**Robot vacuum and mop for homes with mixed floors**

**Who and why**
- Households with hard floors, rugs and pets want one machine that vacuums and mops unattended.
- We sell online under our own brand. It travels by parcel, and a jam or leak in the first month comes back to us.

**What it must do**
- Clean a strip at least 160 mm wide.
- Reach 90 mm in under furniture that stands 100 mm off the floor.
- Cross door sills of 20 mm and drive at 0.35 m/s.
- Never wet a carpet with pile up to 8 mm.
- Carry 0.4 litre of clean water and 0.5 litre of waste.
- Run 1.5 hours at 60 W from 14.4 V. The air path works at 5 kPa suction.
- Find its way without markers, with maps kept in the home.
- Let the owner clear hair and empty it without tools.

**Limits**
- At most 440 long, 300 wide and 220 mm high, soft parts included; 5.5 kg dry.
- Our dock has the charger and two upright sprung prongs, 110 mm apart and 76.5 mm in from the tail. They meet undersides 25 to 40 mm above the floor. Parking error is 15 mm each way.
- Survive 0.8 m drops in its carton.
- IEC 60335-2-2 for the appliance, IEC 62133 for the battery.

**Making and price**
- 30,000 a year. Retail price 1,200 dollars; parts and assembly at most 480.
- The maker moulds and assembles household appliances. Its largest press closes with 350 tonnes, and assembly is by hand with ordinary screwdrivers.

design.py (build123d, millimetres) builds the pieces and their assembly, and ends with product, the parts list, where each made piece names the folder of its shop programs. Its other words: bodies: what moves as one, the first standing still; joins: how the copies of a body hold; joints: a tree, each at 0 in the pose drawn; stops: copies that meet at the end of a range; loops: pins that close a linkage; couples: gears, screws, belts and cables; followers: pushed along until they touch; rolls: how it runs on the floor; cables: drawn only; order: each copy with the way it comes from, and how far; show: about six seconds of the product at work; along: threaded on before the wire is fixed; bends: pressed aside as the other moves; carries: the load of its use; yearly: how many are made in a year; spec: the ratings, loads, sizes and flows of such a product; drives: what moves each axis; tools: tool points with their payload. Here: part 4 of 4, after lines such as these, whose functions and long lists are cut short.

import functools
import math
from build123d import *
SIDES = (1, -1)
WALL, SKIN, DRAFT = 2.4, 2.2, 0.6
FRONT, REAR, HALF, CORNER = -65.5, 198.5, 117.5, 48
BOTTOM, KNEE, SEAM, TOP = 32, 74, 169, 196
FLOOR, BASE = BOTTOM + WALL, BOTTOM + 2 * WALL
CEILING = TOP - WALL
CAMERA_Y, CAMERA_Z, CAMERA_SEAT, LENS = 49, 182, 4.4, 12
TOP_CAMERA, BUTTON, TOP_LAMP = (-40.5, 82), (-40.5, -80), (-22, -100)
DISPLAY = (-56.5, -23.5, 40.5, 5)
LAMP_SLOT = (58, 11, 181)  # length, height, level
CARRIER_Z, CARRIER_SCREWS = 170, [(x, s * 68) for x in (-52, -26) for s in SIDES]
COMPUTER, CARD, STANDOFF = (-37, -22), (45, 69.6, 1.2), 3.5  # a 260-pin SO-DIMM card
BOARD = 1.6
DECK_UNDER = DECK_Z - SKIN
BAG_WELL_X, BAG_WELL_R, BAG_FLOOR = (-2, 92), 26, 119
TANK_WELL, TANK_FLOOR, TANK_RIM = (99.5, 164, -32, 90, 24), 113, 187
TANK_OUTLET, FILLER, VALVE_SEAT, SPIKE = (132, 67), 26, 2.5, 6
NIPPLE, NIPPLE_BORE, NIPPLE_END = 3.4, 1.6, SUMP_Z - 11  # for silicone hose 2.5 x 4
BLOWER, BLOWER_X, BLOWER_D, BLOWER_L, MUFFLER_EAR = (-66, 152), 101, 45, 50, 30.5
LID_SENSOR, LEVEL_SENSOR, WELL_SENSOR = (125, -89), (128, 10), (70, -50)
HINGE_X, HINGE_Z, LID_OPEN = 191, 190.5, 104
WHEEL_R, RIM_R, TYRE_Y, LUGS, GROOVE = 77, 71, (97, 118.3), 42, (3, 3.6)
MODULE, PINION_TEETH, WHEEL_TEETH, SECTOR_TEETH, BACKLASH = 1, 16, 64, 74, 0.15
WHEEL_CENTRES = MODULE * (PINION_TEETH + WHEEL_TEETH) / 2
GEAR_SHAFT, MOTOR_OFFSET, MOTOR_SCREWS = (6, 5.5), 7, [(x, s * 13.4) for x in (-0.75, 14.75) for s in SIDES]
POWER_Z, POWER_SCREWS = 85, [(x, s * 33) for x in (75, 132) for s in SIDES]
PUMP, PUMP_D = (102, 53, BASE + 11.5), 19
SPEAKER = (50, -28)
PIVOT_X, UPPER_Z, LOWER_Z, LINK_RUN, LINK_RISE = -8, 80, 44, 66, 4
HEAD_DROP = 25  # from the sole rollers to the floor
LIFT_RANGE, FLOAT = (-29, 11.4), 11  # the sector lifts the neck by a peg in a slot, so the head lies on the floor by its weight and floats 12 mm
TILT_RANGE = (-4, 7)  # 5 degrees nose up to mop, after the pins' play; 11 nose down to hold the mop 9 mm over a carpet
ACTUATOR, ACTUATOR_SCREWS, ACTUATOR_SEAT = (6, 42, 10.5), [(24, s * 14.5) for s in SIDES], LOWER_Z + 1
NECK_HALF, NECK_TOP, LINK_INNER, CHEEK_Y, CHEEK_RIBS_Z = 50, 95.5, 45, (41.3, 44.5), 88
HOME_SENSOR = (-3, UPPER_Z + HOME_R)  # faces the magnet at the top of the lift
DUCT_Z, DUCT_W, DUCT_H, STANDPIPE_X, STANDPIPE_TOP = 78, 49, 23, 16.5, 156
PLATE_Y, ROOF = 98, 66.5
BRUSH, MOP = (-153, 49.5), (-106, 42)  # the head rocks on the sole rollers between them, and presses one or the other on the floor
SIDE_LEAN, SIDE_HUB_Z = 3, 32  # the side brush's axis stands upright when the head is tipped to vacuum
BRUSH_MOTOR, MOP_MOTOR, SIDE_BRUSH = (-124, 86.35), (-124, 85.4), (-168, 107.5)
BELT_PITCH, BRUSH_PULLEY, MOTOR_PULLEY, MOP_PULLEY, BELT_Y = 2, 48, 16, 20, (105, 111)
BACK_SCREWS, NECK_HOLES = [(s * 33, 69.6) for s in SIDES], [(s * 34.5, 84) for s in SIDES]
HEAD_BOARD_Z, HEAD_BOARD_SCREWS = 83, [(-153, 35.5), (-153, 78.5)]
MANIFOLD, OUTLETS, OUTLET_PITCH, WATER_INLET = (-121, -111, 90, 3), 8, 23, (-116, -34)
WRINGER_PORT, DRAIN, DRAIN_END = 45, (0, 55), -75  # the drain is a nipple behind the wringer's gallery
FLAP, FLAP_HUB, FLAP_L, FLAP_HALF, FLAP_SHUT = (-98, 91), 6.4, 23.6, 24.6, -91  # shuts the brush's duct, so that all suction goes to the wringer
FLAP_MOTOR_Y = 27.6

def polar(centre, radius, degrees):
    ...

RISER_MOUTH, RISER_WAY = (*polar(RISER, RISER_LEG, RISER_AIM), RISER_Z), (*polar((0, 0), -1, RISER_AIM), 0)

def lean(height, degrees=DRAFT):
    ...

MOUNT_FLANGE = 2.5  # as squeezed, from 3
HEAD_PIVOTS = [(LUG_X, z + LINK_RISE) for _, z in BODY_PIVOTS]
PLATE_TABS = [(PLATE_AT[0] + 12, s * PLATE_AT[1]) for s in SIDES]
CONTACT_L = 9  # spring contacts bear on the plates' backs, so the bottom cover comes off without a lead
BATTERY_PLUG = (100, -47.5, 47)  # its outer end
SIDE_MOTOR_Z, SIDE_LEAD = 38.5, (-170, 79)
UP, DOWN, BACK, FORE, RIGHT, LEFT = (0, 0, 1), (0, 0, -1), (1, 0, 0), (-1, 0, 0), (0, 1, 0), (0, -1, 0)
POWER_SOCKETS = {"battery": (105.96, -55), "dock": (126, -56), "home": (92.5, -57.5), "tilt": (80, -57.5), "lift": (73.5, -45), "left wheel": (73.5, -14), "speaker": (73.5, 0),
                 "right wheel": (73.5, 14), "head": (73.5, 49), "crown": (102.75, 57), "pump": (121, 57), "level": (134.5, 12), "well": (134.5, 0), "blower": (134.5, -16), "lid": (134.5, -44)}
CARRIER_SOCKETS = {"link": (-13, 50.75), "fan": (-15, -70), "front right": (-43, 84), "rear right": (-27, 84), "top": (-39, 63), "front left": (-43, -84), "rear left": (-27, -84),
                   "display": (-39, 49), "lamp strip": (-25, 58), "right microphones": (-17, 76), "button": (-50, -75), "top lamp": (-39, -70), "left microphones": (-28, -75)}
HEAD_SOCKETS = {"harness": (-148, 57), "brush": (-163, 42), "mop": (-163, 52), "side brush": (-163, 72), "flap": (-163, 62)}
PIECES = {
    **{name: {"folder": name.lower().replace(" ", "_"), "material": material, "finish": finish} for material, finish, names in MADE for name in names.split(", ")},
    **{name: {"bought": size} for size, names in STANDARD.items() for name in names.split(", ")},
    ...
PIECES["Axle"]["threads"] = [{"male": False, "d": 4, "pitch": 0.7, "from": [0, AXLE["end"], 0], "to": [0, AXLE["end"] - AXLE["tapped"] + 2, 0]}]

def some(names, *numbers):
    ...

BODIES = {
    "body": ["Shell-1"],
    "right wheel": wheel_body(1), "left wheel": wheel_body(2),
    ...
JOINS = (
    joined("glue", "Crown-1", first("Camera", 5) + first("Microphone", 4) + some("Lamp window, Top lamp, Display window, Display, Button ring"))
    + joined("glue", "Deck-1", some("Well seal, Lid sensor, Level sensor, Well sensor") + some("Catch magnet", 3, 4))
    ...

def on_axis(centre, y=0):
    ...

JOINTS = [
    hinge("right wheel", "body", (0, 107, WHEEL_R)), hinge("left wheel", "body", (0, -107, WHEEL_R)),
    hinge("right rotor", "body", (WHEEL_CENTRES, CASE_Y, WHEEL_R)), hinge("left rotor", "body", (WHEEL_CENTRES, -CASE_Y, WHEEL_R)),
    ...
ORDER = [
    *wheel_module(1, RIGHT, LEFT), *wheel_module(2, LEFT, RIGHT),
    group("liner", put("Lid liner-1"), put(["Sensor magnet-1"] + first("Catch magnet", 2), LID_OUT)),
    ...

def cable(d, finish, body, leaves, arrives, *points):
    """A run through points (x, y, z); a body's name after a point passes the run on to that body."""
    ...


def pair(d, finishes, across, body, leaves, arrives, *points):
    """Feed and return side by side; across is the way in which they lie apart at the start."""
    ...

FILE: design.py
def plug(sockets, level, name, height, across=0.0, along=0.0):
    x, y = sockets[name]
    return x + along, y + across, level + height


PH, XH, VH, GH = 6, 7, 10.9, 4.2  # heights of the sockets
on_power = functools.partial(plug, POWER_SOCKETS, POWER_Z + BOARD)
on_head = functools.partial(plug, HEAD_SOCKETS, HEAD_BOARD_Z + BOARD)
RED, DARK, RIBBON, FLEX, HOSE = "#c0281e plastic", "black rubber", "#8a8d92 plastic", "#b5772a plastic", "#e9edf0 plastic"
TWIN, FLAT = (RED, DARK), (RIBBON, "#3d5fa8 plastic")
CAMERA_BACK, MICROPHONE_Z, WAY_Y = CAMERA_SEAT + 2.5, CEILING - 2.7, NECK_HOLES[0][0]
MOP_TAGS, BRUSH_TAGS_Y, FLAP_TAGS_Y = [polar(MOP_MOTOR, 9.3, angle) for angle in (110, 290)], -38, FLAP_MOTOR_Y + 26


def under_carrier(name, height=GH):
    return plug(CARRIER_SOCKETS, CARRIER_Z - BOARD, name, -height)


def flat_socket(name):
    """The mouth of a camera's socket, which faces the carrier's nearer end."""
    return plug(CARRIER_SOCKETS, CARRIER_Z - BOARD, name, -1, math.copysign(5, CARRIER_SOCKETS[name][1]))


# Rails
#   VBAT  14.4 V, 8 A: the 4S2P pack behind a 10 A fuse. The charger in the dock feeds it through two plates, a diode and a switch
#         that the controller shuts while the pack's voltage and thermistor allow; dividers tell it the pack's and the dock's voltage.
#   VM    14.4 V, 6 A (10 A for moments): VBAT behind a transistor of 8 milliohms that feeds every motor. The stop button opens it through
#         a flip-flop, with no program; so does the controller, on a reset, an open lid or a jam, but if the lift stalls on its way up, it lets the head down first. The 12 V motors are pulsed down to their voltage.
#   +5V   3 A: step-down converter on the power board; computer, fan, lamps, button and amplifier. The button or the dock starts it,
#         and the controller lets it go on a long press or a low pack.
#   +3V3  0.8 A: a regulator on the power board for controller, encoders and sensors, and a step-down converter on the carrier board
#         for cameras, display and microphones.
# Loads: each of the eight motors has a DRV8870 whose shunt limits its current and is read by the controller
#   Wheel motors (1.5 A at the limit) and lift motor (0.28 A, so 26 N at the neck's edge): a six-way ribbon carries motor and encoder.
#   Tilt actuator (0.5 A): a five-way lead carries motor and potentiometer.
#   Brush (2.2 A), mop (1.5 A), side brush (0.22 A) and flap (0.1 A): an eight-way harness through the neck to the head board.
#   Blower (2.4 A): its own driver, on VM with speed and tacho lines. Pump (0.12 A): a fuse and a low-side switch. Speaker: class-D amplifier.
#   Lid, home, level and well sensor: three-way leads to the controller's inputs; water in the bag's well stops blower and pump.
# A flat cable's d is its thickness, and a ribbon is drawn as its feed and its return
# Every run lies under the covers
CABLES = [
    *[cable(d, finish, "body", LEFT, DOWN, (BATTERY_PLUG[0] + 4.5 * k, *BATTERY_PLUG[1:]), (100 + 5 * k, -62, 50), (102 + 5 * k, -76, 68), (105 + 5 * k, -74, 93),
            (106 + 4.5 * k, -65, 106), on_power("battery", VH, along=3.96 * k)) for k, d, finish in ((-1, 2, RED), (0, 2, DARK), (1, 1, RIBBON))],  # plus, minus, thermistor

    cable(1.6, RED, "body", UP, DOWN, (*PLATE_TABS[0], FLOOR + CONTACT_L), (134, 55, 62), (128, 48, 77), (124.5, 36, 80.5), (124.5, 24, 80.5), (124.5, -46, 80.5), (124.5, -58, 80.5),
          (124.7, -69, 90), (124.7, -63.5, 102), on_power("dock", XH, along=-1.25)),
    cable(1.6, DARK, "body", UP, DOWN, (*PLATE_TABS[1], FLOOR + CONTACT_L), (134, -58, 60), (131, -68, 86), (128, -63.5, 102), on_power("dock", XH, along=1.25)),
    *[core for s, name in zip(SIDES, ("right wheel", "left wheel"))
      for core in pair(1.4, FLAT, RIGHT, "body", UP, DOWN, (WHEEL_CENTRES + MOTOR_OFFSET, s * 14, WHEEL_R + 16), (60, s * 14, 105), on_power(name, PH))],
    *pair(1.4, FLAT, BACK, "body", LEFT, DOWN, (-31, CHEEK_Y[0] - 65.8, 117), (-22, -38, 112), (10, -45, 108), (50, -47, 105), (66, -47, 103), on_power("lift", PH)),
    *pair(1.2, FLAT, RIGHT, "body", BACK, DOWN, (ACTUATOR[1], -4, LOWER_Z - 2), (57, -10, 43), (61, -40, 49), (71, -59, 56), (77, -68, 76), (79, -69, 94), (80, -63, 101), on_power("tilt", PH)),
    *pair(1, FLAT, BACK, "body", LEFT, DOWN, on_axis(HOME_SENSOR, CHEEK_Y[0] - 2.5), (-4, 28, 106), (-8, 12, 106), (-7, -20, 105), (6, -38, 103), (45, -54, 102), (80, -56, 106), on_power("home", PH)),
    *pair(1.2, TWIN, BACK, "body", UP, DOWN, (SPEAKER[0] + 4, SPEAKER[1], BASE + 5), (56, -17, 52), (60, -3, 58), (61, 0, 76), (62, 0, 94), (67, 0, 102), on_power("speaker", PH)),
    *pair(1.2, TWIN, RIGHT, "body", BACK, DOWN, (PUMP[0] + 24, PUMP[1] + 3, PUMP[2] + 2), (131, 62, 57), (124, 67, 74), (121, 69, 90), (121, 63, 98.5), on_power("pump", PH)),
    # the deck's leads and hose hang in loops, so that it lifts out while they are plugged in
    *pair(1.6, TWIN, UP, "body", LEFT, DOWN, (BLOWER_X + MOUNT_FLANGE + BLOWER_L / 2, BLOWER[0] - BLOWER_D / 2, BLOWER[1]), (129, -97, BLOWER[1]), (133, -105, 132), (144, -95, 78),
          (162, -62, 58), (168, -38, 66), (156, -31, 94), (143, -21, 102), on_power("blower", XH)),
    *pair(1, FLAT, BACK, "body", DOWN, DOWN, (*LID_SENSOR, DECK_UNDER - 2.5), (122, -98, 176), (119, -102, 130), (116, -100, 75), (128, -88, 55), (146, -70, 58), (148, -54, 90), (141, -47, 101), on_power("lid", PH)),
    *pair(1, FLAT, RIGHT, "body", BACK, DOWN, (LEVEL_SENSOR[0] + 8, LEVEL_SENSOR[1], TANK_FLOOR - SKIN - 1.8), (164, 7, 105), (184, 8, 84), (172, 8, 54), (150, 7, 62), (143.5, 7, 98), on_power("level", PH)),
    *pair(1, FLAT, RIGHT, "body", BACK, DOWN, (WELL_SENSOR[0] + 8, WELL_SENSOR[1], BAG_FLOOR - SKIN - 1.8), (91, -46, 109), (112, -24, 106), (140, -6, 106), (168, -5, 96), (176, -4, 66),
          (158, -2, 57), (145, 0, 76), (142.5, 0, 98), on_power("well", PH)),
    *pair(1.6, FLAT, RIGHT, "body", UP, UP, on_power("crown", XH), (88, 58, 105), (45, 60, 106), (8, 62, 107), (-10, 62, 120), (-14, 56, 142), under_carrier("link", XH)),
    # through the neck
    *pair(1.6, FLAT, RIGHT, "body", UP, DOWN, on_power("head", XH), (64, 45, 104), (42, 38, 102), (20, 37, 90), (2, WAY_Y + 1, 84), (-41, WAY_Y + 1, 83, "neck"),
          (-74, WAY_Y, 84, "head"), (-86, WAY_Y, 83), (-100, 32, 79), (-112, 30.4, 81), (-126, 30.4, 85.5), (-140, 31, 91), (-147, 40, 98), (-148, 51, 99), on_head("harness", XH)),
    # in the head
    cable(1.2, RED, "head", RIGHT, DOWN, (BRUSH_MOTOR[0], BRUSH_TAGS_Y, BRUSH_MOTOR[1] + 9.2), (-133, -22, 96), (-154, 5, 96), (-162.5, 33, 98), on_head("brush", XH, -1.25)),
    cable(1.2, DARK, "head", FORE, DOWN, (BRUSH_MOTOR[0], BRUSH_TAGS_Y, BRUSH_MOTOR[1] - 9.2), (-134, -34, 83), (-141, -26, 93), (-157, 5, 94), (-164.5, 36, 98.5), on_head("brush", XH, 1.25)),
    cable(1.2, RED, "head", FORE, DOWN, (MOP_TAGS[0][0], 30, MOP_TAGS[0][1]), (-142, 30, 98), (-156, 40, 99), (-161.5, 48, 98), on_head("mop", PH, -1)),
    cable(1.2, DARK, "head", FORE, DOWN, (MOP_TAGS[1][0], 30, MOP_TAGS[1][1]), (-134, 30, 80), (-146, 29.5, 89), (-154, 42, 95), (-160, 52, 97), on_head("mop", PH, 1)),
    *[cable(1, finish, "head", UP, DOWN, (FLAP[0] + s * 1.65, FLAP_TAGS_Y, FLAP[1]), (-106, 53 + s, 99.4), (-124, 53 + s, 100.6), (-146, 58 + s, 100.6), (-159, 62 + s, 98), on_head("flap", PH, s))
      for s, finish in zip(SIDES, TWIN)],
    *[cable(1, finish, "head", UP, DOWN, (SIDE_BRUSH[0] + lean(33, SIDE_LEAN) + s * 1.65, SIDE_BRUSH[1], SIDE_MOTOR_Z + 26.5), (-168 + s, 106, 74), (SIDE_LEAD[0] + 0.7 * s, 99.2, SIDE_LEAD[1]), (-169 + s, 90, 82),
            (-167 + s, 84, 90), (-164.5 + s, 76 + s, 96), on_head("side brush", PH, s)) for s, finish in zip(SIDES, TWIN)],
    # in the crown, round the carrier's ends
    *[cable(0.6, FLEX, "body", BACK, (0, -s, 0), (FRONT + CAMERA_BACK, s * CAMERA_Y, CAMERA_Z), (-47, s * 56, 179), (-43, s * 76, 175), (-43, s * 94, 174), (-43, s * 98, 170), flat_socket(name))
      for s, name in zip(SIDES, ("front right", "front left"))],
    *[cable(0.6, FLEX, "body", FORE, (0, -s, 0), (REAR - CAMERA_BACK, s * CAMERA_Y, CAMERA_Z), (183, s * 57, 182), (172, s * 88, 182), (140, s * 106, 182), (95, s * 103, 182),
            (55, s * 100.3, 182), (10, s * 99, 180), (-15, s * 99, 173), (-25, s * 98, 168.5), flat_socket(name)) for s, name in zip(SIDES, ("rear right", "rear left"))],
    cable(0.6, FLEX, "body", DOWN, LEFT, (*TOP_CAMERA, CEILING - 6.1), (-37, 90, 178), (-35, 97, 170), (-35, 91, 163), (-38, 79, 164.5), flat_socket("top")),
    cable(0.6, FLEX, "body", DOWN, UP, (sum(DISPLAY[:2]) / 2, 30, CEILING - 3.5), (-37, 48, 180), (-34, 76, 177), (-32, 98, 174), (-32, 96, 161), (-37, 64, 156), (-39, 53, 157), under_carrier("display")),
    *pair(0.8, TWIN, UP, "body", BACK, UP, (FRONT + 4.2, 20, LAMP_SLOT[2]), (-45, 30, 178), (-20, 58, 176), (-17, 84, 175), (-18, 94, 169), (-20, 86, 161), (-24, 65, 157), under_carrier("lamp strip")),
    *pair(0.8, FLAT, BACK, "body", DOWN, UP, (*BUTTON, TOP - 15), (-48, -86, 175), (-52, -93, 168), (-52, -87, 159), (-50.5, -79, 158), under_carrier("button")),
    *pair(0.8, TWIN, BACK, "body", DOWN, UP, (*TOP_LAMP, TOP - 8), (-31, -101, 174), (-35, -95, 160), (-38, -77, 157), under_carrier("top lamp")),
    *pair(1, TWIN, BACK, "body", LEFT, UP, (COMPUTER[0], COMPUTER[1] - 27, 146), (-28, -63, 147), under_carrier("fan", PH)),
    *[core for s in SIDES
      for core in pair(0.6, FLAT, RIGHT, "body", DOWN, UP, (103, s * 111, MICROPHONE_Z), (95, s * 112, 184), (55, s * 112.9, 184), (40, s * 112, 184), (32.5, s * 111, MICROPHONE_Z))],
    *[core for s, name in zip(SIDES, ("right microphones", "left microphones"))
      for core in pair(0.6, FLAT, RIGHT, "body", DOWN, UP, (29.5, s * 111, MICROPHONE_Z), (20, s * 108, 183.5), (0, s * 97, 176), (-9, s * 92, 167), (-13, s * 85, 159),
                       under_carrier(name, GH + 5.5), under_carrier(name))],
    cable(4, HOSE, "body", DOWN, BACK, (*TANK_OUTLET, NIPPLE_END), (136, 68, 76), (154, 68, 60), (174, 72, 76), (164, 92, 96), (134, 100, 84), (104, 93, 60), (80, 83, 53), (63, 68, 53), (PUMP[0] - 24, PUMP[1], PUMP[2] + 4.5)),
    cable(4, HOSE, "body", FORE, DOWN, (PUMP[0] - 24, PUMP[1], PUMP[2] - 4.5), (60, 47, 44), (51, 25, 47), (48, -10, 49), (38, -32, 51), (21, -38, 63), (8, -37, 77), (-8, -WAY_Y, 83),
          (-41, -WAY_Y, 83, "neck"), (-72, -WAY_Y, 82.5, "head"), (-86, -WAY_Y, 85), (-101, -34.3, 88.5), (*WATER_INLET, ROOF + 8)),
    cable(8, HOSE, "head", BACK, RISER_WAY, (DRAIN_END, *DRAIN), (-26, 16.8, 55, "lower links"), (*RISER_MOUTH, "body")),
]

WHEEL_RATIO, LIFT_RATIO, GEARING = WHEEL_TEETH / PINION_TEETH, SECTOR_TEETH / PINION_TEETH, 0.9
# The head lands at these angles; the sector then runs on in the slot, so that the head can follow the floor
VACUUMING = {"lift": -19.5, "tilt": 1.9}  # the fins press 0.8, the mop is 2 clear
MOPPING = {"lift": -27, "tilt": TILT_RANGE[0], "flap": FLAP_SHUT}  # the mop presses 0.7, the fins are 3 clear


def drive(joint, piece, n, ratio, rated, stall, rpm):
    loss = GEARING if ratio != 1 else 1
    return {"joint": joint, "by": [f"{piece}-{n}", f"{piece} shaft-{n}"], "rated": round(rated * ratio * loss, 3), "peak": round(stall * ratio * loss, 3), "speed": round(6 * rpm / ratio)}


product = {
    "name": "Vacuuming and roller-mopping floor robot",
    "yearly": 30000,
    "pieces": PIECES,
    "bodies": BODIES,
    "joins": JOINS,
    "joints": JOINTS,
    "stops": [{"joint": "lid", "at": 0, "between": ["Gooseneck-1", "Crown-1"]}, {"joint": "lid", "at": -LID_OPEN, "between": ["Lid liner-1", "Deck-1"]},
              *[{"joint": "float", "at": end, "between": ["Neck cover-1", "Lift sector-1"]} for end in (0, FLOAT)],
              *[{"joint": "tilt", "at": end, "between": ["Tilt shaft-1", "Chassis-1"]} for end in TILT_RANGE]],
    "loops": [{"between": ["lower links", "head"], "at": list(on_axis(HEAD_PIVOTS[1])), "axis": list(RIGHT)}],
    "couples": [
        {"follows": "right rotor", "drive": "right wheel", "ratio": -WHEEL_RATIO, "between": ["Pinion-1", "Wheel gear-1"]},
        {"follows": "left rotor", "drive": "left wheel", "ratio": -WHEEL_RATIO, "between": ["Pinion-2", "Wheel gear-2"]},
        {"follows": "lift rotor", "drive": "lift", "ratio": -LIFT_RATIO, "between": ["Pinion-3", "Lift sector-1"]},
        {"follows": "brush rotor", "drive": "brush", "between": ["Motor pulley-1", "Brush pulley-1"], "belt": "Brush belt-1"},
        {"follows": "mop rotor", "drive": "mop", "between": ["Mop pulley-2", "Mop pulley-1"], "belt": "Mop belt-1"},
    ],
    "followers": [{"joint": "float", "between": ["Neck cover-1", "Lift sector-1"], "toward": -1}],  # off the floor, the head hangs on the peg
    "drives": [  # the peaks are what the bridges' current limits give
        drive("right wheel", "Wheel motor", 1, WHEEL_RATIO, 0.18, 0.65, 200), drive("left wheel", "Wheel motor", 2, WHEEL_RATIO, 0.18, 0.65, 200),
        drive("lift", "Lift motor", 1, LIFT_RATIO, 0.35, 0.5, 30), drive("brush", "Brush motor", 1, BRUSH_PULLEY / MOTOR_PULLEY, 0.022, 0.05, 4500),
        drive("mop", "Mop motor", 1, 1, 0.19, 0.5, 200), drive("side brush", "Side motor", 1, 1, 0.015, 0.045, 200), drive("flap", "Flap motor", 1, 1, 0.05, 0.08, 60),
        {"joint": "tilt", "by": some("Tilt actuator, Tilt rod"), "rated": 50, "peak": 50, "speed": 10},
    ],
    "tools": [{"on": "Head frame-1", "at": [MOP[0], 0, HEAD_DROP], "payload_kg": 0.05}],  # water in the mop
    "bends": [["Bellows-1", "Head duct-1"], ["Bellows-1", "Head back-1"], ["Bellows-1", "Elbow-1"], ["Side brush-1", "Brush fins-1"], ["Well seal-1", "Lid liner-1"]],
    "carries": [{"on": ["Deck-1"], "newtons": 11}],  # a full tank and a bag full of water
    "rolls": {"along": list(FORE), "wheels": [["right wheel", "Tyre-1"], ["left wheel", "Tyre-2"], ["caster wheel", "Caster wheel-1"]]},
    "cables": CABLES,
    "order": ORDER,
    "show": [
        {"move": {"lid": -LID_OPEN}, "seconds": 1},
        {"move": VACUUMING, "seconds": 0.9},
        {"move": {"roll": 180, "brush": -2160, "side brush": 1080}, "seconds": 1.5, "steady": True},
        {"move": MOPPING, "seconds": 0.7},
        {"move": {"roll": 320, "mop": 1080}, "seconds": 1.3, "steady": True},
        {"move": {"lift": LIFT_RANGE[1], "tilt": 0, "flap": 0}, "seconds": 1.2},
    ],
    "spec": {"size": [428, 239, 381], "grams": 5000, "volts": 14.4, "watts": 60, "run_hours": 1.5,
             "flows": [{"of": "air", "bar": 0.05, "in": [-143, 0, 76], "out": [STANDPIPE_X, 0, STANDPIPE_TOP - 3], "open": {"flap": 0}, "shut": {"flap": FLAP_SHUT}, "bore": 16}]},
}
